**Background**
A planetary science agency needs an atmospheric entry probe for Jupiter. An orbiter carries it there, spins it to about 10 rpm and lets it go. The probe must survive entry at about 47 km/s, then descend slowly through the clouds and send its measurements to the orbiter.

**Goals**
- Measure gas composition, helium fraction, pressure, temperature, deceleration, cloud particles, lightning and charged particles.
- Compare the radiation from above and below twice a second.
- Record how much of the heat shield burns away.
- Work for one hour of descent, down to 20 bar.
- Transmit on two independent channels at 1387 MHz, at least 20 W each.

**Constraints**
- One flight unit. This is a premium product: reliability comes before cost.
- At most 1.4 m across, 1.05 m tall and 375 kg.
- Entry deceleration: 250 g.
- Coast after release: 147 days without outside power. The skin falls to -115 °C; the electronics must stay above -20 °C.
- The coldest gas in the descent is at -150 °C.
- The agency supplies the main parachute, 3.8 m across. It opens with up to 30 kN.
- For a steady spin, the centre of mass must lie within 0.5 mm of the axis, and the principal axis within 0.5 degrees.
- During launch the outside pressure falls by up to 3 kPa/s at around 50 kPa. The skin may bear no more than 0.1 kPa.
- Until release the orbiter supplies 30 V through a cable, which it cuts itself.
- The maker is a precision machine shop for space hardware. It has no autoclave and no tape-wrapping machine, and a single unit can't pay for elaborate tooling.

The designer's answer:

**Three loads that set the structure**

At 250 g the 338 kg probe is braked with 338 × 2,450 = 830 kN. I allow 120 kg for everything that goes on under the parachute, so that part presses forward with 294 kN. Later the parachute pulls the other way with 30 kN, and it may pull askew. The third load is pressure: 20 bar on anything that is sealed.

**Shed the shield, or keep it**

Instruments could look out through a shield that stays on. Then the parachute carries about 300 kg instead of 120 kg, and the probe falls √2.5 = 1.6 times as fast through the layers it is meant to measure. Hot char would also spoil the gas samples. So there are three bodies: a forward aeroshell, an aft cover and a descent module.

The shield is a cone of about 45 degrees half-angle behind a nose of 222 mm radius. A 60-degree cone of the same width is shallower. At the radius of the module's ring, 402 mm, its skin would lie only 133 mm ahead of the rim instead of 231 mm. That pushes the module and the centre of mass aft, and costs stability.

**An ablator this shop can make**

Wrapped carbon phenolic would be the first choice, but it needs machines that the shop lacks. I use pressed phenolic laminate, milled on the router: 146 mm thick on the centreline and 51 to 54 mm on most of the cone. The blanks of the cone, the dome and the nose cap, about 450, 310 and 210 mm tall, must be glued up from plates; those joints aren't in the model yet and must be tested too. The nose cap is a separate piece, so its long sensor holes are drilled from both sides on the bench and not from inside a deep bowl. Ten wound sensors follow the receding surface. The dome behind sees far less heat and is about 10 mm thick near the crown. At 1,080 mm across, hot-pressing it would take a heated mould and a press that one unit can't pay for, so the dome is milled from the shield's laminate, at the price of more routing.

A spun 0.8 mm aluminium shell lines the shield. Two rings of 7075, milled from rolled blanks, take the module and the aft cover.

**Carrying 294 kN without leaking heat**

The module rests on 24 hollow phenolic stand-offs, 20 mm across with a 12.5 mm bore. At their chamfered ends each has 173 mm², so the stress is 294,000 / (24 × 173) = 71 MPa. Where the three rails pass, a relief in the rim's liner leaves 142 mm² of contact, and 86 MPa. Together they pass about 0.09 W/K, or 9 W across 105 K. Thirty-six 1 W radioisotope capsules supply the heat, and blankets hold back the rest. I estimate -10 °C inside.

**Let the gas in**

A sealed module needs a flat aft deck 590 mm across that bears 2 MPa. At 180 MPa in titanium that deck is 27 mm thick and weighs 33 kg. I vent the module instead, and its fairings are spun from 1 mm titanium. Only units that need it are sealed. The mass spectrometer's titanium can has a 4 mm wall. Its flat 12 mm end is loaded hardest, with up to 1.24 × 2 × 81² / 12² = 113 MPa, since the thin wall hardly clamps its edge. The module's other ports are closed, several of them with silicone, so no draught runs through.

The shelves are routed from 7075 plate with round cells and a bonded skin, 32 and 18 mm thick. Boxes are milled from solid aluminium, with walls of 8 or 12 mm and lids of 5 mm round most of the electronics against radiation.

**Getting the parachute out**

A mortar throws a small pilot parachute, which pulls off the aft cover; the cover draws out the main one. Gas at 4 kN over about 80 mm drives 0.8 kg, which gives √(2 × 4,000 × 0.08 / 0.8) = 28 m/s. Three pyrotechnic nuts hold the cover and three hold the module. Once the module's nuts fire, the parachute lifts it out along three rails. Only the 12 mm rim runs on them, with 0.8 mm of play. One rail alone would let it tilt 3.8 degrees, but three, 670 mm apart, bind it at about 1.9: 12 × tan 1.9° + 670 × (1 − cos 1.9°) = 0.8 mm. The fired nuts bind sooner still, at about 0.2 degrees: each must first slide 30 mm off its threaded core, which stays on the stud, with 0.1 mm of play, and 30 × tan 0.2° = 0.1 mm. The nuts therefore need bores with more play or a taper, which the model lacks, and the lift-out must be tested with fired nuts and an askew pull.

**One leg must hold everything**

The bridle has three legs of 1,160 mm from posts at 260 mm radius. A swing of 13 degrees lines one leg up with the riser, and it takes all 30 kN. Every leg is sized for that: 55 kN cord, steel eyes and M12 screws of class 12.9. With prying, an eye's screw sees (29.2 + 6.7 × 39 / 17) kN / 84.3 mm² = 530 MPa, against a yield of about 1,100 MPa.

A swivel above the bridle lets the module spin freely. The three cords are sewn together below it and run 260 mm on to its forks, so it hangs in line with the riser. Its thrust ball bearing carries the pull and a radial one steers. Both run dry, since grease would freeze.

**Two small mechanisms**

The radiometer turns its optics by 180 degrees in 60 ms. Four such moves take 0.24 s of each second and leave the rest for looking. I estimate 0.15 N m at the rotor. A NEMA 11 stepper through 21 and 63 teeth gives about 0.24 N m at full speed, and its detent holds each position. Two dry ball bearings carry the rotor, preloaded by a wave spring.

The cloud sensor's mirror swings out once through 90 degrees. Its torsion spring gives 0.63 N m stowed and 0.35 N m on the stop, against an estimated 0.14 N m of drag. A pin puller releases it.

**Power, firing lines and harness**

Three modules of 13 lithium cells give 39 V and 21 Ah. The coast takes 1 Ah. Two processor strings and two transmitters draw 2 × 1.3 + 2 × 2 = 6.6 A, so an hour takes 6.6 Ah. Two thermal batteries feed separate firing units, and each of 15 initiators has two bridgewires.

Cables between the bodies run through two pyrotechnic cutters. Fairing sensors end in plugs on service loops, and the helium line in a union, so a fairing comes off without cutting a line; only its silicone seals are renewed. Cells, radio units, detectors, bearings, the pilot parachute and pyrotechnics are bought.

**Order of assembly and service**

The shield is bonded to its shell and the module's ring, then fitted with stand-offs, blankets, the rim ring and sensors. The module is built on its shelf, closed, lowered along the rails and bolted down; only then are the initiators of its release nuts plugged in. The finished cover is plugged in while it rests on stands above, then lowered and bolted through three holes in its dome. If it only hung there, whoever mates the plugs would reach under a load of 41 kg, so three steel stands carry it until all hands are clear. They are bolted to the floor round the probe, and are the shop's tools, not part of the model. Each has a sliding arm, 40 mm square, with a peg that enters a bolt hole of the cover's ring. The arms hold the ring 300 mm above its seat, and the cables have 500 mm of slack. Even if one arm bore all 400 N at a reach of 200 mm, it would see 400 × 200 / (40³ / 6) = 8 MPa. Then the hoist lifts the cover off the pegs, and the arms are drawn back from outside the rim before it comes down. The arming plug goes in last, under a screwed cover, so it can be taken out again. Battery modules are changed whole.

**Check against the brief**

- **Size and mass:** met, at 1,264 mm across, 923 mm tall and 338 kg.
- **Entry heating:** to be tested. This is the largest risk, since the laminate's recession at this speed is unknown.
- **250 g:** 21 stand-offs meet it at 86 MPa or less, against at least 150 MPa for the laminate; the other three also bear the release nuts' preload, which must be set and added; the shelves, the bonded rings, the aft cover and the bought units are to be tested.
- **Opening load:** the legs and eyes meet it by calculation. The posts rely on the 1 mm deck to take 6.7 kN of side pull. Without its help, the studs at the upper shelf would see (29.2 + 6.7 × 141 / 17) kN / 84.3 mm², about 1,000 MPa, which leaves little margin. The screws at the posts' feet, 319 mm below the pull, would see 1,840 MPa if one post took it alone. How deck and upper shelf share it out must be worked out before release, and a pull test of the whole path, with swivel and shelves, must settle it.
- **Coast:** the charge suffices; the temperature of -10 °C is to be tested.
- **One hour of descent:** the charge meets it by rated capacity; to be tested cold. Near 20 bar the gas is at about 140 °C, and how warm the vented module's cells and electronics get is still to be calculated.
- **20 bar and -150 °C:** away from the holes in its end, the spectrometer's can meets the pressure, since 113 MPa stays below the titanium's yield, about 180 MPa at 140 °C. At the holes the stress may double, so the can must be pressure-tested. The pressure sensor is rated to 28 bar. The can's O-ring, the other sealed units, the dry bearings and the toughness of the steel fittings in the cold are to be tested.
- **Radio:** met at the two amplifiers, with 23 W each at 1387 MHz. What the cables and the shared antenna lose is to be tested. It may be 10 × log(23 / 20) = 0.6 dB at most; beyond that, the amplifiers must be stronger.
- **Measurements and recession record:** every quantity has its instrument; calibration is to be tested.
- **Radiation twice a second:** to be tested, since the rotor's torque is an estimate.
- **Balance:** steel plates at five stations bring the errors to about 0.2 mm and 0.2 degrees, so it is met by calculation, and to be tested on the spin table. They balance the whole probe, so the module alone hangs about 3 mm off its axis.
- **Launch venting:** met by calculation. Air leaves at 0.32 m³ × 3 / 50 = 19 litres a second through an effective 25 cm² with a discharge coefficient of 0.6, at about 0.05 kPa.
- **Orbiter's supply:** met, by an umbilical under the dome.
- **Orbiter's mount:** missed. The orbiter must carry the probe, spin it up and let it go, and the model has no mount for that. Where it grips, what loads it passes on at launch and how it lets go must be worked out with the agency.
- **Cost:** not costed.

design.py (build123d, millimetres) builds the pieces and their assembly, and ends with product, the parts list, where each made piece names the folder of its shop programs. Its other words: bodies: what moves as one, the first standing still; joins: how the copies of a body hold; joints: a tree, each at 0 in the pose drawn; after: joints that move first; holds_by: the pair that keeps a setting, or hand, or load; stops: copies that meet at the end of a range; couples: gears, screws, belts and cables; springs: their two ends; cables: drawn only; order: each copy with the way it comes from, and how far; show: about six seconds of the product at work; stands: false if it is held, hung or bolted down; comes_out: pulls right out; spins: how it spins; in_place: wound, tied or threaded where it sits; yearly: how many are made in a year; spec: the ratings, loads, sizes and flows of such a product; drives: what moves each axis; balances: it walks, flies, swims or balances; tolerances: datums, sizes and fits that matter, by piece. Part 1 of 6:

FILE: design.py
from functools import cache
from math import acos, asin, atan2, ceil, cos, degrees, hypot, radians, sin, sqrt, tan

from build123d import *


# The Galileo Jupiter entry probe, nose down. z runs aft from the nose tip, r outward, azimuths from +x.

# ---- Forward heat shield
NOSE_R, HALF_ANGLE, BASE_R = 222, 44.86, 632
NOSE_THICK, RIM_THICK, RIM_TOP = 146, 36.6, 584
CAP_R, CAP_STEP, CAP_INNER_R, JOINT_R = 235, 0.8, 211, 105
LINER_R, LINER_ANGLE = 396, 44.5  # the shield's inside: 51 thick at the front of the cone, 54 at its rear
FORE_BOND, SHELL, SHELL_TOP_R, SHELL_HOLE = 1.5, 0.8, 577, 20
GLUE_LINE = 0.08  # between the rings and the shells, and round the nose cap
STANDING_LAND = 1.5  # taken off a shield's sharp edge, so that it can stand on it
# ---- Aft shields
AFT_SLOPE, ANNULUS_RISE, SEAM = 22, 13, 0.4
DOME_R, DOME_TOP, CROWN_THICK, DOME_INNER_R, AFT_BOND = 621, 923, 10.4, 613.8, 1.0
FOOT_R, FOOT_Z, FOOT_TOP = 540, 613, 629
PLUG_D, PLUG_THICK, PLUG_TILT, PLUG_AZ, OUTLET_AZ = 42, 8.5, 52.7, -49, -14
OUTLET_CAP_D, OUTLET_CAP_H, OUTLET_DEPTH, OUTLET_THREAD, OUTLET_LEAD = 54, 12, 24, 30, 4
HOLDER_L, HOLDER_WALL, HOLDER_FLANGE_D, HOLDER_FLANGE, UMBILICAL_D, UMBILICAL_H, UMBILICAL_FLATS = 38, 3, 70, 5, 36, 12, 24  # the umbilical's plug lies under the shield
SEAM_BEAD, LOOP_TILT, LOOP_H = 2.2, (46.8, 49), 10
# Two baffled vents, together 25 cm2, let 0.32 m3 of air out in the ascent at under 0.1 kPa; they and the arming plug's cover lie flush in the far side of the dome
PORT_TILT, BAFFLE_AZ, ARMING_AZ = 46, (40, 100), 170
BAFFLE_D, BAFFLE_BORE, BAFFLE_L, BAFFLE_FLOOR, BAFFLE_FLANGE_D, BAFFLE_HOLE, BAFFLE_HOLES, BAFFLE_HOLE_Z = 62, 50, 44, 12, 76, 16, 8, -22
ARMING_PORT, ARMING_SEAT, ARMING_FLANGE_D, ARMING_BOSS, ARMING_BORE, ARMING_DEPTH, ARMING_SCREW_R, ARMING_HEAD_D, ARMING_HEAD_Z = 80, 5, 100, 20, 54, 38, 33.5, 8, 2
ARMING_D, ARMING_H, ARMING_GRIP = 20, 14, (32, 6, 14)  # the grip is a blade between finger and thumb
# Blankets line the aeroshell; with the stand-offs they hold the module near -10 C on its 36 W, inside a skin at -115 C
NOSE_BLANKET_TOP, SKIRT_BLANKET, DOME_BLANKET, CROWN_BLANKET_Z, SENSOR_CUTOUT, FOOT_CUTOUT = 358, (416, 546), (636, 813), 868, 24, 60
# ---- Rings of the aeroshell
LAND_R, LAND_Z, LAND_THICK, RIM_FOOT_R, RIM_TIP_R = 474, 608, 6, 560, 592
COVER_RING_R, COVER_RING_TOP, COVER_LIP_R, COVER_SPIGOT, COVER_PLAY, COVER_BOLT_R = 440, 616, 512, 6, 0.4, 489.5
SEAT_R, SEAT_TOE_R, SEAT_Z = 374, 420, 424
STANDOFFS, STANDOFF_D, STANDOFF_BORE, STANDOFF_H, STANDOFF_SINK = 24, 20, 12.5, 14, 2
LEAD_AZ = 142.5  # the shield's leads cross the payload ring between two stand-offs
STUD_R, STUD_AZ, STUD_LENGTH, SEAT_HOLE_DEPTH = 387, 0, 70, 20
RAIL_AZ, RAIL_D, RAIL_LENGTH, RAIL_HOLE, RAIL_RELIEF = 60, 12, 120, 12.8, 14  # only the shelf's metal rim guides: on the three rails it binds at a tilt of about 1.9 degrees, and the fired nuts bind sooner still
NUT_D, NUT_H, NUT_FLANGE, NUT_PITCH, NUT_BORE_DEPTH, COLLET_D, COLLET_HOLE = 26, 42, 5, 40, 30, 12, 13
# ---- Ablation sensors: (r of the tip, azimuth, length to the mounting disc)
NOSE_SENSOR, CAP_SENSOR, CONE_SENSOR, RIM_SENSOR_Z = 147, 82, 56.5, 576
SENSORS = [(83, 90, NOSE_SENSOR), (83, 270, NOSE_SENSOR), (220, 31.5, CAP_SENSOR), (317.7, 42.5, CONE_SENSOR),
           (434.3, 128, CONE_SENSOR), (434.3, 232, CONE_SENSOR), (549.7, 325.5, CONE_SENSOR), (549.7, 55, CONE_SENSOR),
           (BASE_R, 47.25, CONE_SENSOR), (BASE_R, 192.75, CONE_SENSOR)]
SENSOR_HOLE, SENSOR_D, SENSOR_CORE = 5.2, 5.1, 2  # thick enough for a drill to reach through the nose
SENSOR_PORT = 9  # in the shell, which may then lie 2 off the shield's holes when it is bonded
SENSOR_DISC, SENSOR_DISC_T, SENSOR_STEP, SENSOR_SLEEVE, SLEEVE_D, SENSOR_ROOM = 14, 2, 2, 5, 3, 16
THERMOMETER, THERMOMETER_BOND = (20, 12, 3.175), 0.06
FORE_THERMOMETERS, AFT_THERMOMETERS = [(32, 160), (510, 146)], [(172, 120), (474, 120)]  # (r, azimuth)
# Junctions of the aeroshell's and the cover's leads, each a socket on a bonded foot: one for signals, one for firing lines
JUNCTION_D, JUNCTION_FOOT, JUNCTION_THREAD, JUNCTION_NOSE, JUNCTION_PLUG = 24, 12, 20, 9, 24
JUNCTION_R, JUNCTION_AZ, COVER_JUNCTION_R, COVER_JUNCTION_AZ = 455, (140, 124), 430, (137, 145)
INITIATOR_D, INITIATOR_H, INITIATOR_THREAD, INITIATOR_DEPTH = 12, 12, 8, 6  # the plug on each pyrotechnic device
# ---- Film, tabs and patches
FILM, GORES, GORE_AZ, GORE_GAP, FILM_EDGE_R = 0.25, 52, -90.7, 0.3, 413
TAB_W, TAB_L, TAB_LAP = 12.7, 30, 12
FILM_TAPE, FILM_TAPE_AT, CONE_TAPE, CONE_TAPE_AT = (22, 27), (381, -72), (32, 32), (488, -82)  # (length, width) and (r, azimuth)
PATCH_W, PATCH_L, PATCH_T, PATCHES, PATCH_R, PATCH_AZ, DARK_PATCHES = 22, 72, 1.5, 19, 552, -90.6, (0, 3, 16)
RIM_PATCH_R, RIM_PATCH_AZ, INNER_PATCHES, INNER_PATCH_R, INNER_PATCH_AZ, DARK_AFT_PATCH_R = 616, -93, 12, 554, -90, 582
CONE_PATCH_ROLL, AFT_PATCH_ROLL, GORE_ROLL = 795, 1680, 585
# ---- Lift fittings
LIFT_R, LIFT_AZ, LIFT_SEAT_Z, LIFT_POST_D, LIFT_STUD, LIFT_GRIP = 575, 13, 588, 22, 110, 12
COLLAR_D, COLLAR_Z, SPACER_D, SPACER_Z, CLEVIS_Z = 34, 638, 20, 650, 668
CLEVIS_D, CLEVIS_H, CLEVIS_SLOT, CLEVIS_SLOT_DEPTH, CLEVIS_PIN = 30, 64, 10, 32, 50
EYE_D, EYE_THICK, EYE_RISE, FERRULE_D, FERRULE_L = 24, 9, 34, 11, 33
EARTH_D, EARTH_L = 15, 34
WRAP_W, WRAP_DEPTH, WRAP_WING, WRAP_PLEATS = 76, 46, 34, 9
RIM_STUD_R, RIM_STUD_FLATS, RIM_STUD_H = 620, 19, 10
# ---- Mortar and parachutes
MORTAR_HOLE, MORTAR_D, MORTAR_BORE, MORTAR_Z, MORTAR_H, MORTAR_FLOOR = 140, 96, 90, 802, 106, 12
MOUNT_D, MOUNT_Z, MOUNT_BOLT_R, MORTAR_FLANGE_D, MORTAR_FLANGE = 190, 890, 64, 150, 5
PISTON_H, PISTON_FLOOR, PISTON_BORE, PLENUM, SEAL_ROOT, SEAL_GROOVE, SEAL_Z, MORTAR_PLAY = 26, 8, 80, 3, 85, 4, 10, 0.1
LID_Z, LID_H, LID_FLOOR, SHEAR_Z, SHEAR_D, SHEAR_DEPTH = 896, 14, 3, 902, 2, 5
CARTRIDGE_R, CARTRIDGE_D, CARTRIDGE_L = 33, 16, 30
PACK_R, PACK_OUTER_R, PACK_Z, PACK_ROUND = 190, 320, 798, 16
TAPE_AZ, TAPE_T, TAPE_HOLE, TAPE_NOTCH_R, TAPE_ANCHOR_R = -30, 1.5, 18, 50, 59  # the way of the pilot's riser, a tape 12 wide, out of the mortar
RISER_PIN_D, RISER_PIN_L = 10, 40  # the riser's sewn loop bends it with 310 MPa at 10 kN
# ---- Descent module: ring 804 wide, fairings and shelves inside an envelope 750 wide with a rear step 590 wide
BODY_R, BODY_NOSE_Z, FAIRING, BLANKET = 350, 168, 1, 5
STEP_R, STEP_Z, DECK_Z, EDGE_ROUND, ROOT_ROUND = 295, 612, 742, 8, 4
RING_OUTER_R, RING_THICK = 402, 12  # the rim of the instrument shelf is the module's support ring
RING_LAGGING, LINER_INNER_R = 6, 326  # phenolic under, over and round the rim keeps gas, fairings and aeroshell off the shelf's metal
FORE_FLANGE_R, FORE_SCREW_R, AFT_FLANGE_R, AFT_SCREW_R, FLANGE_SCREWS = 366, 356, 372, 363, 12
CLAMPS, CLAMP_R, CLAMP_THICK, CLAMP_GAP, CLAMP_SCREWS = 6, 343, 4, 0.5, 4  # segments under the fore fairing's flange, with the degrees between them
NOSE_PORT, ANTENNA_PORT, HEAD_PORT, VENT_D, VENT_H, VENT_FLANGE, VENT_R, VENT_AZ = 48, 184, 88, 70, 18, 12, 235, 90
# Silicone closes every port but the vent, so that the module breathes without a draught through it
NOSE_SEAL_D, NOSE_SEAL, NOSE_LEAD_D, NOSE_LEAD_Y, BOOT_W, BOOT_T, SNOUT_BOOT_L, GRIP, SLEEVE_GRIP = 62, 1, 3, 13, 104, 2, 20, 0.4, 1
SHELF_R, SHELF_THICK, UPPER_R, UPPER_Z, UPPER_THICK, SKIN = 338, 32, 283, 622, 18, 3  # sized for 250 g
CELL_D, CELL_PITCH, CELL_FLOOR, CELL_MARGIN = 28, 32, 3, 3  # honeycomb cells are drilled from plate
POST_R, POST_AZ, POST_D, POST_BOLT, POST_THREAD, POST_PAD, POST_STUD = 260, 30, 36, 12, 24, 110, 60  # each post bears the whole opening shock
RISER_D, LOWER_RISER_R, LOWER_RISER_AZ, UPPER_RISER_R, UPPER_RISER_AZ = 30, 280, 44, 215, 50
VANE_TILT, VANE_AZ, VANE_CANT, VANE_L, VANE_H, VANE_FOOT = 68, 90, 2, 40, 34, 14
BOOM_AZ, BOOM_D, BOOM_BORE, BOOM_L, BOOM_TAIL, BOOM_FLANGE, BOOM_SENSOR = 270, 8, 5, 34, 8, 16, 16
LENS_D, LENS_Z, LENS_AZ, FERRITE, FERRITE_R, FERRITE_AZ, FERRITE_LEAD = 16, 570, (70, 250), (20, 140, 20), 322, 90, 8
# Two bulkhead sockets, for signals and for firing lines, stand in bosses of the aft fairing's wall, with their nuts and couplings outside
WALL_SOCKET_AZ, WALL_AXIS, WALL_BOSS_D, WALL_BOSS_FLANGE_D, WALL_BOSS = (85, 95), 40, 40, 46, (-4, 2)
WALL_BARREL, WALL_FLANGE_D, WALL_TAIL, WALL_NUT, WALL_THREAD, WALL_SEAT, WALL_NOSE, WALL_PLUG_D, WALL_PLUG_L = 34, 42, 22, (41, 5), 28, 8, 12, 34, 36
# What a fairing carries is plugged in near the shelf's edge, on a service loop, while the fairing hangs 120 off its seat
FAIRING_JUNCTION_R, FAIRING_JUNCTION_AZ, UNION_R, UNION_AZ, UNION_FLATS, UNION_HEAD, UNION_NOSE, UNION_NUT, CAPILLARY = (292, 310), (0, 60), 285, 122, 13, 8, 10, 12, 2
TELESCOPE_D, TELESCOPE_H, TELESCOPE_MOUTH, TELESCOPE_R, TELESCOPE_AZ, GROMMET_D = 34, 140, 16, 152, 150, 40  # it looks aft through the deck, between mortar and parachute
CUTTER_AZ, CUTTER_D, CUTTER_H, CUTTER_EYE, CUTTER_EYE_Z, CUTTER_THROAT = (132, 141), 20, 66, 10, 48, 5
# Balance plates: three stations on the module's rim and three under the cover's ring
WEIGHT_AZ, COVER_WEIGHT_AZ, COVER_WEIGHT_SHIFT, WEIGHT_SPAN, WEIGHT_W, WEIGHT_THICK = 40, 100, 70, 27, 26, 6
# These plates at the six stations bring the centre of mass within 0.2 of the axis, and the principal axis within 0.2 degrees
WEIGHT_STACKS, WEIGHT_SCREWS = (4, 1, 4, 3, 0, 1), {1: ("Short weight", 20), 3: ("Medium weight", 30), 4: ("Weight", 40)}
ACCELEROMETER_D, ACCELEROMETER_H, ACCELEROMETER_FOOT, ACCELEROMETER_HOLES, LOCATOR_D, LOCATOR_L = 64, 45, (36, 100), (8, 42), 6, 20  # two screws and two dowels set its axes
# ---- Boxes (length, width, height, wall): thick against Jupiter's radiation and heat
SMALL, LARGE, CLOUD = (130, 100, 60, 8), (200, 130, 68, 12), (200, 130, 90, 12)
RADIOMETER, RADIOMETER_LID, BATTERY = (195, 160, 104, 5), 26, (196, 114, 71, 6)
CORNER, POCKET_CORNER, LID_INSET, LID, SPIGOT, SPIGOT_PLAY, LID_VENT_D, LID_VENT_AT = 4, 14, 6.5, 5, 2, 0.5, 2.5, (0, 39.3)
FOOT, FOOT_THICK, FOOT_INSET = 14, 6, 12
BOARD, BOARD_CORNER, BOARD_HOLES, BOARD_SHIFT, BOSS_D, BOSS_H = (104, 74, 2), 4, (92, 62), 42, 8, 7
# Each board's socket is a D-subminiature DC-37 (IEC 60807-3); screwed to the lid, it also holds the board's middle at 250 g
DSUB_FLANGE, DSUB_SHELL, DSUB_HOLES, DSUB_PITCH, DSUB_ROWS, DSUB_WAYS = (69.3, 12.5), (54.8, 7.9), 63.5, 2.77, 2.84, 37
DSUB_SHELL_H, DSUB_MATED, DSUB_BODY, DSUB_HOOD, DSUB_EAR, LID_WEB, LID_SLOT, LID_POCKET = 6, 6.4, (56, 10), (56, 15), 7, 2, (57, 12), (76, 16)
SOCKET_THREAD, SOCKET_FLANGE, PLUG_BODY_D, PLUG_SEAT, PLUG_TOP, PLUG_OUTLET = 14, 19, 16, 2, 20, 14  # the round sockets
M12, TNC, COUPLING_TOP, COAX_SOCKETS, EXCITER, EXCITER_AT = 12, 11.1, 9, [(42, -20), (42, 30)], (60, 56, 16), (42, -20)  # coax: reference in, antenna out
RADIO, INTERFEROMETER, OPTICS = (170, 100, 28), (100, 40, 24), (120, 104, 50)  # the units inside
OPTICS_FOOT, OPTICS_HOLES, OPTICS_DOWEL_L = (160, 40), (70, 10), 30  # two dowels run through the bench's foot and its case into the shelf
D_CELL, D_CELL_H, D_CELL_NUB, D_CELL_NUB_D, D_CELL_PITCH, STRAP_W, STRAP_T = 34.2, 59.3, 1.3, 9.5, 35, 8, 0.35  # IEC R20
PAD, PAD_SQUEEZE, CELL_HOLDER, BATTERY_SOCKET, PROTECTOR_AT, PROTECTOR_D, PROTECTOR_H = 2.5, 0.5, 5, (79, -35), (-79, 35), 10, 18
HEATER_D, HEATER_H, HEATER_PITCH, HEATER_BLOCK, HEATER_COVER = 26, 32, 30, (122, 92, 36), 1.5
BATTERY_R, UNDER_BOX_R, RADIOMETER_R, CLOUD_R, TWIN_R, TWIN_SHIFT, UPPER_BOX_R, HANGING_BOX_R, HEATER_R = 182, 225, 225, 235, 219, 53, 165, 161, 176
RADIOMETER_AZ, CLOUD_AZ, TWIN_AZ = -30, 210, 90
THERMAL_R, THERMAL_AZ, SWITCH_R, OSCILLATOR, OSCILLATOR_R, OSCILLATOR_AZ = 282, (16, 136), 60, (46, 85), 240, 13
# ---- Mass spectrometer
CAN_D, CAN_WALL, CAN_L, CAN_END, CAN_FLANGE_D, CAN_FLANGE, CAN_BOLT_R, CAN_BASE, CAN_SPIGOT, CAN_SEAL = 170, 4, 203, 12, 210, 8, 96, 12, 12, 157
INLET_D, INLET_BORE, INLET_SHIFT, INLET_L, INLET_TAIL, INLET_CAP, CAN_SOCKET_R = 12, 6, 12, 47, 21, 8, 60
EXHAUST_SHIFT, EXHAUST_L, PORT_D, DOWEL_D, DOWEL_L = 40, 20, 8.5, 4, 16  # ram pressure drives each sample past its leak and out of an outlet inside the fairing
ANALYSER_D, ANALYSER_L, ANALYSER_BOLT_R, ANALYSER_HOLE, HEAD_ROOM_D, HEAD_ROOM, BONDED_SEAL, FEEDTHROUGH_SEAL = 140, 175, 50, 13, 16, 10, (14, 1, 8.7), (22, 1.5, 14.7)
# ---- Radiometer head, along its rotor axis from the wall of its box
HEAD_Z, HEAD_D, HEAD_L, HEAD_BOLT_R, HEAD_PLATE, HEAD_BODY, HOOD_FLANGE = 55, 84, 105, 36, 6, 24, 6
HEAD_DOWEL_R, HEAD_DOWEL_AZ, HEAD_DOWEL_OUT, HEAD_LEAD_R, HEAD_SLEEVE_L, HEAD_CENTRE_D, HEAD_CENTRE_BORE = 37, 20, 4, 30, 42, 8, 6
HEAD_PLUG_Y, HEAD_PLUG_D, HEAD_PLUG_FLANGE, HEAD_PLUG_NOSE, HEAD_SOCKET_L = 22, 16, 18, 12, 20  # it mates as the head is pushed home
GEAR_ROOM_D, GEAR_ROOM_Z, REAR_BEARING_Z, FRONT_BEARING_Z = 65, 23, 28, 94
MODULE, WHEEL_TEETH, PINION_TEETH, BACKLASH, GEAR_Z, GEAR_W, PRESS = 0.5, 63, 21, 0.04, 11, 6, 0.07
PINION_BORE, PINION_HUB_D, PINION_HUB, SHAFT_FLAT, INDEX_R, INDEX_D = 5, 9, 4, 0.5, 7.75, 1.5
MOTOR, MOTOR_L, MOTOR_PILOT, MOTOR_HOLES, MOTOR_SHAFT, MOTOR_PORT, MOTOR_PORT_SHIFT = 28, 52, 22, 23, 5, 46, 17  # NEMA 11
MOTOR_SINK_D, MOTOR_SINK = 5, 2.7
DRUM_D, DRUM_BORE, DRUM_Z, DRUM_CONE_Z, HUB_BORE, HOOD_D, SHROUD_GAP = 44, 41, 40, 76, 12, 51, 0.5
WINDOW_R, WINDOW_D, APERTURE_D, SIEVE_AT = 14.5, 10, 14, (0, 58)
OPTIC_D, TOROID_R, TOROID_H, TOROID_TILT, FOLDING_H, FOLDING_TILT = 12, 14, 10, 36, 3, 13
PEGS, PEG_L, DRUM_PIN_D, DRUM_PIN_L, HUB_VENT_D, HUB_VENT_R = [(3, 0), (2, 4)], 3, 2, 6, 2, 17  # a mirror's pegs: (diameter, y)
TARGET_D, TARGET_H, TARGET_Z, TARGET_CUP_D, TARGET_CUP_Z = 10, 3, 5, 20, (0.8, 4, 13)
REAR_BEARING, FRONT_BEARING = (20, 32, 7, 23.8), (8, 16, 5, 10.6)  # 6804, 688
REAR_PLAY, FRONT_PLAY = 0.04, 0.03  # what the aluminium seats shrink on the outer rings in the cold
WAVE_D, WAVE_BORE, WAVE_T, WAVE_ROOM, WAVE_SQUEEZE, WAVES = 15.7, 13, 0.25, 2, 0.2, 3  # 3.5 high when free: it preloads both bearings with 18 N, 13 to 23 over the stack's scatter
# ---- Cloud sensor's window and mirror arm
SNOUT_Z, SNOUT_D, SNOUT_SPIGOT, SNOUT_BORE, SNOUT_L, SNOUT_PORT = 48, 36, 30, 22, 40, 40
PIVOT_R, PIVOT_H, PIVOT_D, PIVOT_L, ARM_L, ARM_W, ARM_HUB, ARM_BAR, ARM_TAB, MIRROR_OFFSET = 388, 36, 6, 50, 150, 8, 14, 10, 6, 26
HEEL, HEEL_W, LATCH_STROKE, PULLER_L, PIN_D, PIN_L, SIDE_PLAY = 20, 10, 6, 32, 3, 14, 0.3
CHEEK, CHEEK_H, BRACKET_BASE, BRACKET_SPAN, BRACKET_HOLES, ARBOR_D, ARBOR_L = 8, 44, 5, (-14, 38, -25, 51), (-19, 45), 13, 26
COIL_R, COIL_WIRE, COIL_TURNS, COIL_PITCH, COIL_Z, COIL_LEGS, COIL_FREE = 8, 1.8, 11, 2, 6, (22, 18), 205  # 0.63 N m stowed and 0.35 on the stop, against 0.14 of drag
STOP_AT, STOP_SCREW, BRACKET_DOWEL_X = (30, 1), 25, -8.5  # the arm lands on a screw's head, which is set to aim the mirror and locked by a nut
# ---- Antenna
CUP_D, CUP_WALL, CUP_TOP, CUP_SCREW_R, COAX_Z, COAX_AZ = 180, 1.5, 735, 65, 680, (30, 270)
FEED_D, FEED_H, DIPOLE_L, DIPOLE_W, DIPOLE_T, TERMINAL_R, COAX_HOLE, COAX_BORE = 24, 54, 100, 8, 1, 8, 8, 5
RADOME_D, RADOME_SPIGOT, WELL_WALL, WELL_PLAY, WELL_DEPTH, DISH_R = 196, 2, 6, 0.4, 7, 76
# ---- Swivel and bridle: riser and each leg, with its fittings, bear the whole opening shock of 30 kN
SWIVEL_Z, SWIVEL_D, SWIVEL_HUB_R, SWIVEL_FLANGE, SWIVEL_LIP, LEG_R = 708, 58, 33, 24, 8, 52
SWIVEL_BEARING, THRUST_BEARING, THRUST_Z = (25, 37, 7, 28.8), (25, 47, 15), 8.5  # 6805, 51205
SPINDLE_HEAD_D, SPINDLE_BORE, SPINDLE_SINK_D, SPINDLE_SINK, SWIVEL_PAD, SWIVEL_PAD_WEB = 44, 13, 19, 16, (54, 42, 14), 8
# Each line's spliced loop lies on a smooth bush, which a bolt holds in a fork
FORK_W, FORK_SLOT, FORK_END, FORK_BOLT, FORK_HOLE, FORK_FILLET, BUSH_D, BUSH_L, LEG_D, MAIN_RISER_D = 44, 20, 12, 12, 12.2, 6.5, 20, 19.6, 8, 10
RISER_FORK, RISER_AZ = (30, 12, 32.5), 45  # length, floor, height of the bolt
BRIDLE_EYE, BRIDLE_TOE, BRIDLE_PEG_X, BRIDLE_PEG_L = (36, 8, 39), 12, -24, 12  # its M12 screw sees 530 MPa with the prying, against 1100
# The bridle's three cords meet in a confluence under the swivel, which so hangs in line with the riser at any swing
LEG_L, CONFLUENCE_L, STROP_L = 1160, 100, 260  # each cord: from its eye, sewn to the other two, and on to its fork
CONFLUENCE_R, CORD_BEND, CORD_LIFT = 105, 16, 10  # stowed, the confluence lies over the deck before the third eye
# ---- Screws: thread: (clearance hole, head diameter, pitch)
THREAD = {2.5: (2.9, 4.5, 0.45), 3: (3.4, 5.5, 0.5), 4: (4.5, 7, 0.7), 5: (5.5, 8.5, 0.8), 6: (6.6, 10, 1), 8: (9, 13, 1.25), 10: (11, 16, 1.5), 12: (13.5, 18, 1.75)}
DOWEL_SLOT = 0.6  # a bought unit takes its second dowel in a slot, so much longer than wide
DOWEL_ZONE = 0.02  # in the radiometer's head, the axis of each dowel's hole lies in a zone of this diameter
LEAD_IN, GLUE, SEAT_FIT = 0.5, 0.05, 0.016  # SEAT_FIT: a bearing's seat is so much under size (N7)

# ---- Sizes that follow
CONE_APEX = NOSE_R - NOSE_R / sin(radians(HALF_ANGLE))
LINER_Z = NOSE_THICK + LINER_R
RIM_INNER_R = BASE_R - RIM_THICK
SHELL_GAP = FORE_BOND + SHELL
DOME_Z, DOME_INNER_Z = DOME_TOP - DOME_R, DOME_TOP - CROWN_THICK - DOME_INNER_R
DOME_SHELL_R = DOME_INNER_R - AFT_BOND - SHELL
RING_GAP, DOME_RING_R = SHELL_GAP + GLUE_LINE, DOME_SHELL_R - GLUE_LINE
DOME_WALL = DOME_R + (DOME_Z - DOME_INNER_Z) * cos(radians(PORT_TILT)) - DOME_RING_R
COVER_RING_Z = LAND_Z - COVER_SPIGOT + LEAD_IN
STANDOFF_Z = SEAT_Z - STANDOFF_H
PAYLOAD_TOP = STANDOFF_Z + STANDOFF_SINK
BODY_Z = BODY_NOSE_Z + BODY_R
SHELF_Z = SEAT_Z + RING_LAGGING
RING_TOP = SHELF_Z + RING_THICK + RING_LAGGING
SHELF_TOP, UPPER_TOP = SHELF_Z + SHELF_THICK, UPPER_Z + UPPER_THICK
GEAR_CENTRES = MODULE * (WHEEL_TEETH + PINION_TEETH) / 2
HOOD_Z = HEAD_PLATE + HEAD_BODY
RISER_PIN_Z = MOUNT_Z + RISER_PIN_D / 2 + GLUE
SWIVEL_BEARING_Z = THRUST_Z + THRUST_BEARING[2] + SWIVEL_LIP
SWIVEL_H = SWIVEL_BEARING_Z + SWIVEL_BEARING[2]
SPINDLE_H = SWIVEL_H + 1
CAN_FLOOR = CAN_BASE + CAN_SPIGOT
CHEEK_Y = (-ARM_W / 2 - SIDE_PLAY - CHEEK, ARM_W / 2 + ARBOR_L + SIDE_PLAY)
BOTTOM, TOP = (Align.CENTER, Align.CENTER, Align.MIN), (Align.CENTER, Align.CENTER, Align.MAX)
FLIP = Rot(180, 0, 0)


def cone_z(r, step=CAP_STEP):
    """Height of the outer cone; the cone shield lies one small step aft of the nose cap."""
    return CONE_APEX + step + r / tan(radians(HALF_ANGLE))


def liner_z(r, gap=0):
    """Height of the shield's inside, or of a surface that lies a gap within it."""
    radius, a = LINER_R - gap, radians(LINER_ANGLE)
    if r <= radius * cos(a):
        return LINER_Z - sqrt(radius**2 - r**2)
    return LINER_Z - radius / sin(a) + r / tan(a)


def annulus_z(r):
    return RIM_TOP + (BASE_R - r) * tan(radians(AFT_SLOPE))


def on_ball(radius, centre, r=None, z=None, side=1):
    """The point (r, z) of a sphere on the axis, from either of the two."""
    return (r, centre + side * sqrt(radius**2 - r**2)) if z is None else (sqrt(radius**2 - (z - centre) ** 2), z)


def polar(r, azimuth, z=0):
    return Vector(r * cos(radians(azimuth)), r * sin(radians(azimuth)), z)


def stand(r, azimuth, z=0, tilt=0):
    """A place with x outward and z aft, then tilted so that z leans outward."""
    return Rot(0, 0, azimuth) * Pos(r, 0, z) * Rot(0, tilt, 0)


def around(count, first=0):
    return [first + 360 * k / count for k in range(count)]


def circle(r, count, first=0, z=0):
    return [stand(r, a, z) for a in around(count, first)]


def corners(x, y):
    return [Pos(i * x, j * y) for i, j in ((1, 1), (-1, 1), (-1, -1), (1, -1))]


def diagonal(x, y):
    return [Pos(x, y), Pos(-x, -y)]


def each(parents, children):
    return [p * c for p in parents for c in children]


def up(z):
    return Pos(0, 0, z)


def on_liner(r, azimuth, gap=SHELL_GAP):
    """A place on the inside of the forward shell, z into the probe."""
    return stand(r, azimuth, liner_z(r, gap), -min(degrees(asin(min(r / (LINER_R - gap), 1))), 90 - LINER_ANGLE))


def on_cone(r, azimuth):
    """A place on the outer cone, z outward and x toward the nose."""
    return stand(r, azimuth, cone_z(r), 90 + HALF_ANGLE)


def on_dome(tilt, azimuth):
    return stand(0, azimuth, DOME_Z, tilt) * up(DOME_R)


def under_dome(tilt, azimuth):
    """A place on the inside of the dome's shell, a glue line off it, z outward."""
    return stand(0, azimuth, DOME_INNER_Z, tilt) * up(DOME_RING_R)


def on_body(azimuth):
    """A place on the fore fairing, z outward."""
    return stand(0, azimuth, BODY_Z, 180 - VANE_TILT) * up(BODY_R)


def sensor_place(r, azimuth):
    """A place at a sensor's tip, z square into the shield."""
    if r == BASE_R:
        return stand(r, azimuth, RIM_SENSOR_Z, -90)
    if r < NOSE_R * cos(radians(HALF_ANGLE)):
        return stand(r, azimuth, NOSE_R - sqrt(NOSE_R**2 - r**2), -degrees(asin(r / NOSE_R)))
    return stand(r, azimuth, cone_z(r, CAP_STEP * (r > CAP_R)), HALF_ANGLE - 90)


def outline(*points):
    """A closed half section in the XZ plane. A point (r, z, radius) ends an arc, anticlockwise if the radius is positive."""
    with BuildSketch(Plane.XZ) as section:
        with BuildLine():
            for a, b in zip(points, points[1:] + points[:1]):
                if len(b) == 3:
                    RadiusArc(a[:2], b[:2], -b[2])
                else:
                    Line(a[:2], b)
        make_face()
    return section.sketch


def backwards(line):
    """The same lines and arcs, run the other way."""
    back = line[::-1]
    return [back[0][:2]] + [(*b[:2], -a[2]) if len(a) == 3 else b[:2] for a, b in zip(back, back[1:])]


def layer(line, near, far):
    """The half section between two offsets of a line."""
    return outline(*line(near), *backwards(line(far)))


def bush(outer, bore, length, lead_in=LEAD_IN):
    """The half section of a plain bush or, without a bore, of a pin, with its outer edges chamfered."""
    r = outer / 2
    return outline((bore / 2, 0), (r - lead_in, 0), (r, lead_in), (r, length - lead_in), (r - lead_in, length), (bore / 2, length))


def hexagon(flats):
    with BuildSketch() as section:
        RegularPolygon(flats / 2, 6, major_radius=False)
    return section.sketch


def clearance(thread):
    return THREAD[thread][0] / 2


# ---- Places in the aeroshell and the aft cover
SENSOR_PLACES = [sensor_place(r, azimuth) for r, azimuth, _ in SENSORS]
DISC_PLACES = [place * up(sensor[2]) for place, sensor in zip(SENSOR_PLACES, SENSORS)]
FORE_THERMOMETER_PLACES = [on_liner(r, a) * up(THERMOMETER_BOND) * Rot(0, 0, 90) for r, a in FORE_THERMOMETERS]
AFT_THERMOMETER_PLACES = [stand(0, a, DOME_INNER_Z, degrees(asin(r / DOME_SHELL_R))) * up(DOME_SHELL_R - THERMOMETER_BOND) * FLIP for r, a in AFT_THERMOMETERS]
JUNCTIONS = ([on_liner(JUNCTION_R, a) * up(GLUE_LINE) for a in JUNCTION_AZ] + [under_dome(degrees(asin(COVER_JUNCTION_R / DOME_SHELL_R)), a) * FLIP for a in COVER_JUNCTION_AZ]
             + [stand(r, a) * side for r, a, side in zip(FAIRING_JUNCTION_R, FAIRING_JUNCTION_AZ, (up(SHELF_Z) * FLIP, up(SHELF_TOP)))])
STANDOFF_PLACES = circle(STUD_R, STANDOFFS, STUD_AZ, STANDOFF_Z)
GORE_PLACES = [on_cone(FILM_EDGE_R, a) for a in around(GORES, GORE_AZ)]
PATCH_PLACES = [on_cone(PATCH_R, a) for a in around(PATCHES, PATCH_AZ)]
AFT_PATCH_PLACES = [stand(r, a, annulus_z(r), AFT_SLOPE) for r, count, first in ((RIM_PATCH_R, PATCHES, RIM_PATCH_AZ), (INNER_PATCH_R, INNER_PATCHES, INNER_PATCH_AZ)) for a in around(count, first)]
LIFTS = circle(LIFT_R, 3, LIFT_AZ)
CLEVIS_PINS = [p * up(CLEVIS_Z + CLEVIS_PIN) * Rot(0, 90, 0) for p in LIFTS]
STUDS, RAILS = circle(STUD_R, 3, STUD_AZ), circle(STUD_R, 3, RAIL_AZ)
COVER_BOLTS = circle(COVER_BOLT_R, 3, PLUG_AZ)
NUT_HOLES = [Pos(0, NUT_PITCH / 2), Pos(0, -NUT_PITCH / 2)]
COVER_NUTS = [p * up(LAND_Z - LAND_THICK) * FLIP for p in COVER_BOLTS]
MODULE_NUTS = [p * up(RING_TOP) for p in STUDS]
PLUG_PLACES = [on_dome(PLUG_TILT, a) for a in around(3, PLUG_AZ)]
OUTLET_PLACE = on_dome(PLUG_TILT, OUTLET_AZ)
HOLDER_PLACE = under_dome(PLUG_TILT - degrees(asin((DOME_Z - DOME_INNER_Z) * sin(radians(PLUG_TILT)) / DOME_RING_R)), OUTLET_AZ)
UMBILICAL_PLACE = HOLDER_PLACE * up(OUTLET_DEPTH - HOLDER_L)
BAFFLES, BAFFLE_OUTLETS = [under_dome(PORT_TILT, a) for a in BAFFLE_AZ], [stand(BAFFLE_D / 2, a, BAFFLE_HOLE_Z, 90) for a in around(BAFFLE_HOLES)]
ARMING_PLACE, ARMING_SCREWS = under_dome(PORT_TILT, ARMING_AZ), circle(ARMING_SCREW_R, 3)
ARMING_SOCKET = ARMING_PLACE * up(-ARMING_DEPTH)
# Holes through the dome, and through the blankets that line the aeroshell: (diameter, place on the outer face)
DOME_PORTS = [*[(PLUG_D, p) for p in (*PLUG_PLACES, OUTLET_PLACE)], *[(BAFFLE_D, p * up(DOME_WALL)) for p in BAFFLES], (ARMING_PORT, ARMING_PLACE * up(DOME_WALL))]
NOSE_CUTOUTS = [*[(SENSOR_CUTOUT, p * FLIP) for p in DISC_PLACES[:4]], (FOOT_CUTOUT, FORE_THERMOMETER_PLACES[0] * FLIP)]
SKIRT_CUTOUTS = [*[(SENSOR_CUTOUT, p * FLIP) for p in DISC_PLACES[6:8]], *[(FOOT_CUTOUT, p * FLIP) for p in (FORE_THERMOMETER_PLACES[1], *JUNCTIONS[:2])]]
DOME_CUTOUTS = [*[(FOOT_CUTOUT, p * up(-DOME_WALL)) for p in PLUG_PLACES], (HOLDER_FLANGE_D + 2, HOLDER_PLACE), *[(BAFFLE_FLANGE_D + 2, p) for p in BAFFLES], (ARMING_FLANGE_D + 2, ARMING_PLACE),
                *[(HOLDER_FLANGE_D + 2, p * FLIP) for p in JUNCTIONS[2:4]], (FOOT_CUTOUT / 2, AFT_THERMOMETER_PLACES[1] * FLIP)]
MOUNT_HOLES = circle(MOUNT_BOLT_R, 6)
CARTRIDGES = circle(CARTRIDGE_R, 2)
GAS_GENERATORS = [p * up(MORTAR_Z) * FLIP for p in CARTRIDGES]
TAPE_NOTCH, TAPE_ANCHOR = stand(TAPE_NOTCH_R, TAPE_AZ), stand(TAPE_ANCHOR_R, TAPE_AZ)
SHEAR_PINS = [stand(MORTAR_BORE / 2, a, SHEAR_Z, 90) for a in around(3)]

# ---- Places in the descent module
CLAMP_PLACES, CLAMP_HOLES = circle(0, CLAMPS), [stand(FORE_SCREW_R, 360 / CLAMPS * ((k + 0.5) / CLAMP_SCREWS - 0.5)) for k in range(CLAMP_SCREWS)]
FORE_SCREWS, AFT_SCREWS = each(CLAMP_PLACES, CLAMP_HOLES), circle(AFT_SCREW_R, FLANGE_SCREWS, 15)
POSTS, WEIGHT_HOLES = circle(POST_R, 3, POST_AZ), [stand(STUD_R, side * WEIGHT_SPAN / 3) for side in (-1, 1)]
WEIGHT_PLACES = circle(0, 3, WEIGHT_AZ, RING_TOP) + [p * FLIP for p in circle(COVER_WEIGHT_SHIFT, 3, COVER_WEIGHT_AZ, COVER_RING_Z)]
WEIGHT_TOPS = {plates: [p * up(n * WEIGHT_THICK) for p, n in zip(WEIGHT_PLACES, WEIGHT_STACKS) if n == plates] for plates in WEIGHT_SCREWS}
LOWER_RISERS, UPPER_RISERS = circle(LOWER_RISER_R, 3, LOWER_RISER_AZ), circle(UPPER_RISER_R, 3, UPPER_RISER_AZ)
CUTTERS = [stand(STUD_R, a) for a in CUTTER_AZ]
VANES = [on_body(a) * Rot(0, 0, VANE_CANT) for a in around(3, VANE_AZ)]
BOOMS = [on_body(a) for a in around(3, BOOM_AZ)]
LENSES = [stand(BODY_R, a, LENS_Z, 90) for a in LENS_AZ]
FERRITE_PLACE, VENT_PLACE = stand(FERRITE_R, FERRITE_AZ, STEP_Z), stand(VENT_R, VENT_AZ, DECK_Z)
WALL_SOCKETS = [stand(BODY_R, a, SHELF_TOP + WALL_AXIS, 90) for a in WALL_SOCKET_AZ]
WALL_PLUGS = each(WALL_SOCKETS, [up(WALL_SEAT)])
UNION, TELESCOPE = stand(UNION_R, UNION_AZ, SHELF_Z) * FLIP, stand(TELESCOPE_R, TELESCOPE_AZ, UPPER_TOP)
UNION_NUTS, GROMMET = [UNION * up(UNION_HEAD + 2), UNION * up(-SHELF_THICK - 2) * FLIP], stand(TELESCOPE_R, TELESCOPE_AZ, DECK_Z)
ACCELEROMETER_SCREWS, ACCELEROMETER_DOWELS = diagonal(*ACCELEROMETER_HOLES), diagonal(-ACCELEROMETER_HOLES[0], ACCELEROMETER_HOLES[1])
OPTICS_SCREWS, OPTICS_DOWELS = diagonal(*OPTICS_HOLES), diagonal(-OPTICS_HOLES[0], OPTICS_HOLES[1])
ACROSS = Rot(0, 0, 90)
BATTERIES = [p * ACROSS * FLIP for p in circle(BATTERY_R, 3, POST_AZ, SHELF_Z)]
POWER_UNIT, *FIRING_UNITS = [p * FLIP for p in circle(UNDER_BOX_R, 3, CLOUD_AZ, SHELF_Z)]
STRUCTURE_UNIT, ABLATION_UNIT = [p * FLIP for p in circle(HANGING_BOX_R, 3, POST_AZ, UPPER_Z)[::2]]
LIGHTNING_UNIT, HELIUM_UNIT = [stand(TWIN_R, TWIN_AZ, SHELF_TOP) * Pos(0, y) for y in (-TWIN_SHIFT, TWIN_SHIFT)]
RADIOMETER_UNIT, CLOUD_UNIT = stand(RADIOMETER_R, RADIOMETER_AZ, SHELF_TOP) * ACROSS, stand(CLOUD_R, CLOUD_AZ, SHELF_TOP) * ACROSS
PROCESSOR_UNIT, *TRANSMITTERS = [p * ACROSS for p in circle(UPPER_BOX_R, 3, TWIN_AZ, UPPER_TOP)]
SMALL_UNITS = [POWER_UNIT, *FIRING_UNITS, LIGHTNING_UNIT, HELIUM_UNIT, STRUCTURE_UNIT, ABLATION_UNIT]
LARGE_UNITS = [PROCESSOR_UNIT, *TRANSMITTERS]
BOXES = ([(p, SMALL) for p in SMALL_UNITS] + [(p, LARGE) for p in LARGE_UNITS] + [(CLOUD_UNIT, CLOUD)]
         + [(p, BATTERY) for p in BATTERIES] + [(RADIOMETER_UNIT, RADIOMETER)])
HEATER_BLOCKS = circle(HEATER_R, 3, POST_AZ, SHELF_TOP)
HEATER_GRID = list(GridLocations(HEATER_PITCH, HEATER_PITCH, 4, 3))
HEATER_HOLES = [Pos(HEATER_PITCH, HEATER_PITCH / 2), Pos(-HEATER_PITCH, -HEATER_PITCH / 2)]
THERMAL_BATTERIES = [stand(THERMAL_R, a, SHELF_Z) * FLIP for a in THERMAL_AZ]
SWITCHES = circle(SWITCH_R, 4, 45, SHELF_TOP)
OSCILLATOR_PLACE = stand(OSCILLATOR_R, OSCILLATOR_AZ, UPPER_TOP)
SPECTROMETER = up(SHELF_Z) * FLIP
CAN_BOLTS, ANALYSER_BOLTS, INLETS = circle(CAN_BOLT_R, 12), circle(ANALYSER_BOLT_R, 4, 45), circle(INLET_SHIFT, 2)
CAN_SCREWS, CAN_DOWEL, ANALYSER_DOWELS, EXHAUSTS = circle(CAN_BOLT_R, 3, 15), stand(CAN_BOLT_R, 45), circle(ANALYSER_BOLT_R, 2, 90), circle(EXHAUST_SHIFT, 2, 90)
FEEDTHROUGH = Pos(CAN_SOCKET_R, 0, SHELF_Z + FEEDTHROUGH_SEAL[1])
NOSE_LEADS = [Pos(p.position.X, -NOSE_LEAD_Y) for p in INLETS]
CUP_SCREWS, TERMINALS = circle(CUP_SCREW_R, 4), circle(TERMINAL_R, 4)
BRIDLE_EYES, BRIDLE_PEG, LEG_FORKS = each(POSTS, [up(DECK_Z)]), Pos(BRIDLE_PEG_X, 0), circle(LEG_R, 3, POST_AZ, SWIVEL_H - SWIVEL_FLANGE / 2)
RISER_FORK_PLACE, FORK_AXIS = stand(0, RISER_AZ, SWIVEL_Z + SPINDLE_H), Rot(90, 0, 0)
# The middles of the bushes, x along the stowed line: in the eyes, in the swivel's housing, and in the riser's fork
FORKS = [*each(BRIDLE_EYES, [up(BRIDLE_EYE[2])]), *each([up(SWIVEL_Z)], LEG_FORKS), RISER_FORK_PLACE * up(RISER_FORK[2])]
CHEEKS = diagonal(0, (FORK_W + FORK_SLOT) / 4)
COAX_HOLES = [stand(CUP_D / 2, a, COAX_Z - UPPER_TOP, 90) for a in COAX_AZ]
BOARD_PAIR = [Pos(-BOARD_SHIFT, 0) * ACROSS, Pos(BOARD_SHIFT, 0) * ACROSS]
BOARD_SCREWS = corners(BOARD_HOLES[0] / 2, BOARD_HOLES[1] / 2)
DSUB_SCREWS = [Pos(side * DSUB_HOLES / 2, 0) for side in (-1, 1)]
D_CELLS = [Vector(way * (k - (count - 1) / 2) * D_CELL_PITCH, row * D_CELL_PITCH * sin(radians(60))) for row, count, way in ((-1, 4, -1), (0, 5, 1), (1, 4, -1)) for k in range(count)]
D_CELL_Z = BATTERY[3] + PAD - PAD_SQUEEZE + STRAP_T
D_CELL_PLACES = [Pos(c) * (up(D_CELL_Z + D_CELL_H) * FLIP if k % 2 else up(D_CELL_Z)) for k, c in enumerate(D_CELLS)]
PLUS_STRAP = [Vector(PROTECTOR_AT) + (D_CELLS[-1] - Vector(PROTECTOR_AT)).normalized() * reach for reach in (D_CELL_PITCH, 0)]  # across the last cell's nub, to over the protector
STRAP_PLACES = [Pos((a + b) / 2) * up(D_CELL_Z - STRAP_T if k % 2 else D_CELL_Z + D_CELL_H) * Rot(0, 0, degrees(atan2((b - a).Y, (b - a).X))) for k, (a, b) in enumerate([*zip(D_CELLS, D_CELLS[1:]), PLUS_STRAP])]
STRAPS = len(STRAP_PLACES)


def front_wall(box, z):
    """A place on the outer face of a box's long wall, z outward and y up."""
    return Pos(0, -box[1] / 2, z) * Rot(90, 0, 0)


def lid_holes(box):
    return corners(box[0] / 2 - LID_INSET, box[1] / 2 - LID_INSET)


def foot_holes(box):
    return corners((box[0] + FOOT) / 2, box[1] / 2 - FOOT_INSET)


def lid_top(box):
    return up(box[2] + (RADIOMETER_LID if box == RADIOMETER else LID))


def bays(place, box):
    """The places of the sockets of a box's boards, on top of its lid. In a transmitter the exciter takes the second board's room."""
    spots = {SMALL: [Pos()], BATTERY: []}.get(box, BOARD_PAIR[:1] if place in TRANSMITTERS else BOARD_PAIR)
    return [place * lid_top(box) * p for p in spots]


def board_under(socket):
    return socket * up(-LID - BOSS_H) * FLIP


HEAD, SNOUT = RADIOMETER_UNIT * front_wall(RADIOMETER, HEAD_Z), CLOUD_UNIT * front_wall(CLOUD, SNOUT_Z)
HEAD_BOLTS, HEAD_SCREWS, HEAD_LEADS, HEAD_DOWELS = circle(HEAD_BOLT_R, 4, 45), circle(HEAD_BOLT_R, 2, 90), circle(HEAD_LEAD_R, 2), circle(HEAD_DOWEL_R, 2, HEAD_DOWEL_AZ)
HEAD_PLUG, INDEX_PLACE, HUB_VENT = Pos(0, HEAD_PLUG_Y), Pos(0, INDEX_R), Pos(HUB_VENT_R, 0)
DRUM_FLOOR_Z, DRUM_FLOOR_R, HUB_TOP = DRUM_CONE_Z + 10.5, 9, DRUM_Z + 5

TOROID, FOLDING, DRUM_PIN = Pos(0, -TOROID_R, HUB_TOP), up(DRUM_FLOOR_Z) * FLIP, stand(DRUM_D / 2, 180, (DRUM_Z + HUB_TOP) / 2, 90)
BOOTS = [stand(BODY_R, RADIOMETER_AZ, SHELF_TOP + HEAD_Z, 90) * Rot(0, 0, a) for a in around(2)]
MOTOR_PLACE = Pos(0, -GEAR_CENTRES)
MOTOR_SCREWS = corners(MOTOR_HOLES / 2, MOTOR_HOLES / 2)
APERTURES = [stand(WINDOW_R, a, DRUM_CONE_Z + DRUM_D / 2 - WINDOW_R, 45) for a in around(4, 90)]  # up, side, down, side
BRACKET = stand(PIVOT_R, CLOUD_AZ, RING_TOP)
PIVOT = Plane((0, 0, PIVOT_H), x_dir=(0, 0, 1), z_dir=(0, 1, 0)).location  # x along the stowed arm, y outward
HINGE = BRACKET * PIVOT
LEG_PIN_Y = COIL_R + (COIL_WIRE + PIN_D) / 2
ARM_PIN, ANCHOR_PIN, LATCH = Pos(COIL_LEGS[0], LEG_PIN_Y), Pos(-COIL_LEGS[1], LEG_PIN_Y), Pos(-HEEL, 0)
PULLER = HINGE * LATCH * up(CHEEK_Y[0]) * FLIP
BRACKET_SCREWS, BRACKET_DOWELS, ARM_STOP = [Pos(0, y) for y in BRACKET_HOLES], [Pos(BRACKET_DOWEL_X, y) for y in BRACKET_HOLES], Pos(*STOP_AT)
SOCKETS = [s for place, box in BOXES for s in bays(place, box)]
BATTERY_SOCKETS = [p * lid_top(BATTERY) * Pos(*BATTERY_SOCKET) for p in BATTERIES]
RADIO_SOCKETS = [p * lid_top(LARGE) * Pos(*spot) for p in TRANSMITTERS for spot in COAX_SOCKETS]
# The plugs of the firing lines, on top of the module nuts, the pin puller and the cutters, then of the cover nuts and the gas generators
INITIATORS = ([p * up(NUT_H) for p in MODULE_NUTS] + [PULLER * up(PULLER_L)] + [p * up(RING_TOP + CUTTER_H) for p in CUTTERS]
              + [p * up(NUT_H) for p in COVER_NUTS] + [p * up(CARTRIDGE_L) for p in GAS_GENERATORS])
# Five instrument bays share one amplifier board
BOARD_BAYS = {"Power board": bays(POWER_UNIT, SMALL), "Firing board": [s for p in FIRING_UNITS for s in bays(p, SMALL)], "Transmitter board": [s for p in TRANSMITTERS for s in bays(p, LARGE)],
              "Ablation board": bays(ABLATION_UNIT, SMALL), "Atmosphere board": bays(STRUCTURE_UNIT, SMALL), "Processor board": bays(PROCESSOR_UNIT, LARGE),
              "Stepper board": bays(RADIOMETER_UNIT, RADIOMETER)[:1],
              "Amplifier board": bays(LIGHTNING_UNIT, SMALL) + bays(HELIUM_UNIT, SMALL) + bays(CLOUD_UNIT, CLOUD) + bays(RADIOMETER_UNIT, RADIOMETER)[1:]}
BOARDS = [board_under(s) for sockets in BOARD_BAYS.values() for s in sockets]


def plan(places):
    return [(round(p.position.X, 3), round(p.position.Y, 3)) for p in places]


def feet_on(*heights):
    return [p for place, box in BOXES if round(place.position.Z) in heights for p in each([place], foot_holes(box))]


# Holes in the shelves: (diameter, how they are finished, places)
TAPPED, REAMED, PLAIN = "tapped", "reamed", None
SHELF_HOLES = [(5, TAPPED, plan(feet_on(SHELF_Z, SHELF_TOP) + CAN_BOLTS + each(HEATER_BLOCKS, HEATER_HOLES) + ACCELEROMETER_SCREWS)), (8, TAPPED, plan(SWITCHES + THERMAL_BATTERIES + [UNION])),
               (LOCATOR_D, REAMED, plan(ACCELEROMETER_DOWELS + each([CLOUD_UNIT], OPTICS_DOWELS))), (THREAD[POST_BOLT][0], PLAIN, plan(POSTS)), (RISER_D, PLAIN, plan(LOWER_RISERS + [FEEDTHROUGH]))]
RIM_TOP_SCREWS = AFT_SCREWS + each([BRACKET], BRACKET_SCREWS) + each(CUTTERS, NUT_HOLES)
RIM_SEATS = [(5, TAPPED, plan(each(WEIGHT_PLACES[:3], WEIGHT_HOLES))), (LOCATOR_D, REAMED, plan(each([BRACKET], BRACKET_DOWELS)))]
COLLET_HOLES, RAIL_RELIEFS = (COLLET_HOLE, PLAIN, plan(STUDS)), (RAIL_RELIEF, PLAIN, plan(RAILS))
RIM_HOLES = [(4, TAPPED, plan(FORE_SCREWS + RIM_TOP_SCREWS)), *RIM_SEATS, COLLET_HOLES, (RAIL_HOLE, PLAIN, plan(RAILS))]
LINER_HOLES = [(4, TAPPED, plan(FORE_SCREWS)), COLLET_HOLES, RAIL_RELIEFS]
RIM_COVER_HOLES = [(4, TAPPED, plan(RIM_TOP_SCREWS)), *RIM_SEATS, COLLET_HOLES, RAIL_RELIEFS]
UPPER_HOLES = [(5, TAPPED, plan(feet_on(UPPER_Z, UPPER_TOP))), (4, TAPPED, plan(CUP_SCREWS)), (8, TAPPED, plan([OSCILLATOR_PLACE, TELESCOPE, Pos()])),
               (THREAD[POST_BOLT][0], PLAIN, plan(POSTS)), (RISER_D, PLAIN, plan(UPPER_RISERS))]


def cells(radius, holes):
    """The honeycomb's cells, row by row; the core stays solid round every hole, and further round the posts."""
    reach = int(radius / CELL_PITCH) + 3
    grid = [((i + j % 2 / 2) * CELL_PITCH, j * CELL_PITCH * sin(radians(60))) for j in range(-reach, reach + 1) for i in range(-reach, reach + 1)]
    return [(x, y) for x, y in grid if hypot(x, y) < radius - CELL_D / 2 - CELL_MARGIN
            and all(hypot(x - u, y - v) > (CELL_D + d) / 2 + CELL_MARGIN for d, _, places in [*holes, (POST_PAD, PLAIN, plan(POSTS))] for u, v in places)]


# ================================================================ Forward aeroshell
JOINT_OUTER = (CAP_R - LEAD_IN, cone_z(CAP_R - LEAD_IN))
JOINT_INNER = (CAP_INNER_R, liner_z(CAP_INNER_R))


def nose_line(lift):
    """The nose cap's outside, lifted off by a film's thickness."""
    a, radius = radians(HALF_ANGLE), NOSE_R + lift
    return [(0, -lift), (radius * cos(a), NOSE_R - radius * sin(a), radius), (CAP_R + lift * cos(a), cone_z(CAP_R, 0) - lift * sin(a))]


def liner_line(gap):
    """The forward shell's line, a gap inside the shield, from its centre hole to its edge."""
    a, radius = radians(LINER_ANGLE), LINER_R - gap
    return [(SHELL_HOLE / 2, liner_z(SHELL_HOLE / 2, gap)), (radius * cos(a), LINER_Z - radius * sin(a), radius), (SHELL_TOP_R - gap * cos(a), liner_z(SHELL_TOP_R) + gap * sin(a))]


def make_nose_cap():
    outer, inner = JOINT_OUTER[0] - GLUE_LINE, CAP_INNER_R - GLUE_LINE
    with BuildPart() as cap:
        revolve(outline(*nose_line(0), (outer, cone_z(outer)), (inner, liner_z(inner), -JOINT_R), (0, NOSE_THICK, -LINER_R)), Axis.Z)
        split(bisect_by=Plane.XY.offset(JOINT_INNER[1] - STANDING_LAND), keep=Keep.BOTTOM)
        with Locations(*SENSOR_PLACES[:3]):
            Hole(SENSOR_HOLE / 2, NOSE_SENSOR)
    return cap.part


def make_cone_shield():
    with BuildPart() as cone:
        revolve(outline((*JOINT_INNER, -LINER_R), (*JOINT_OUTER, JOINT_R), (BASE_R, cone_z(BASE_R)), (BASE_R, RIM_TOP), (RIM_INNER_R, annulus_z(RIM_INNER_R)),
                        (RIM_INNER_R, liner_z(RIM_INNER_R)), liner_line(0)[1][:2]), Axis.Z)
        split(bisect_by=Plane.XY.offset(annulus_z(RIM_INNER_R) - STANDING_LAND), keep=Keep.BOTTOM)
        with Locations(*SENSOR_PLACES[3:]):
            Hole(SENSOR_HOLE / 2, CONE_SENSOR)
    return cone.part


def make_forward_bond():
    with BuildPart() as bond:
        revolve(layer(liner_line, 0, FORE_BOND), Axis.Z)
        with Locations(*DISC_PLACES[:8]):
            Hole(SENSOR_HOLE / 2, SENSOR_DISC)
    return bond.part


def make_forward_shell():
    # Spun soft in 6061 and aged, since 7075 doesn't spin
    with BuildPart() as shell:
        revolve(layer(liner_line, FORE_BOND, SHELL_GAP), Axis.Z)
        with Locations(*DISC_PLACES[:8]):
            Hole(SENSOR_PORT / 2, SENSOR_DISC)
    return shell.part


def make_payload_ring():
    with BuildPart() as ring:
        revolve(outline((SEAT_R, liner_z(SEAT_R, RING_GAP)), (SEAT_TOE_R, liner_z(SEAT_TOE_R, RING_GAP)), (SEAT_TOE_R, PAYLOAD_TOP),
                        (SEAT_R + 2 * LEAD_IN, PAYLOAD_TOP), (SEAT_R, PAYLOAD_TOP - 2 * LEAD_IN)), Axis.Z)
        with Locations(*each(STANDOFF_PLACES, [up(STANDOFF_SINK)])):
            Hole(STANDOFF_D / 2 + GLUE, STANDOFF_SINK)
        with Locations(*each(STUDS, [up(PAYLOAD_TOP)])):
            Hole(8 / 2, SEAT_HOLE_DEPTH + 6)
        with Locations(*each(RAILS, [up(PAYLOAD_TOP)])):
            Hole(RAIL_D / 2, SEAT_HOLE_DEPTH + 2)
        with Locations(*DISC_PLACES[4:6]):
            Hole(SENSOR_ROOM / 2, 3 * SENSOR_ROOM)
    return ring.part


def make_standoff():
    """The module's rim rests on these alone; the studs and rails pass through six of them."""
    with BuildPart() as standoff:
        revolve(bush(STANDOFF_D, STANDOFF_BORE, STANDOFF_H, 0.3), Axis.Z)
    return standoff.part


def shell_blanket_line(top, inset):
    """A line inside the forward shell, from the axis up to a height."""
    gap = SHELL_GAP + inset
    tangent = liner_line(gap)[1]
    return [(0, NOSE_THICK + gap), tangent, (tangent[0] + (top - tangent[1]) * tan(radians(LINER_ANGLE)), top)]


def make_lining(section, cutouts):
    with BuildPart() as blanket:
        revolve(section, Axis.Z)
        for d, place in cutouts:
            with Locations(place):
                Hole(d / 2, 3 * BLANKET)
    return blanket.part


def make_nose_blanket():
    return make_lining(layer(lambda inset: shell_blanket_line(NOSE_BLANKET_TOP, inset), 0, BLANKET), NOSE_CUTOUTS)


def make_skirt_blanket():
    return make_lining(layer(lambda inset: [shell_blanket_line(z, inset)[-1] for z in SKIRT_BLANKET], 0, BLANKET), SKIRT_CUTOUTS)
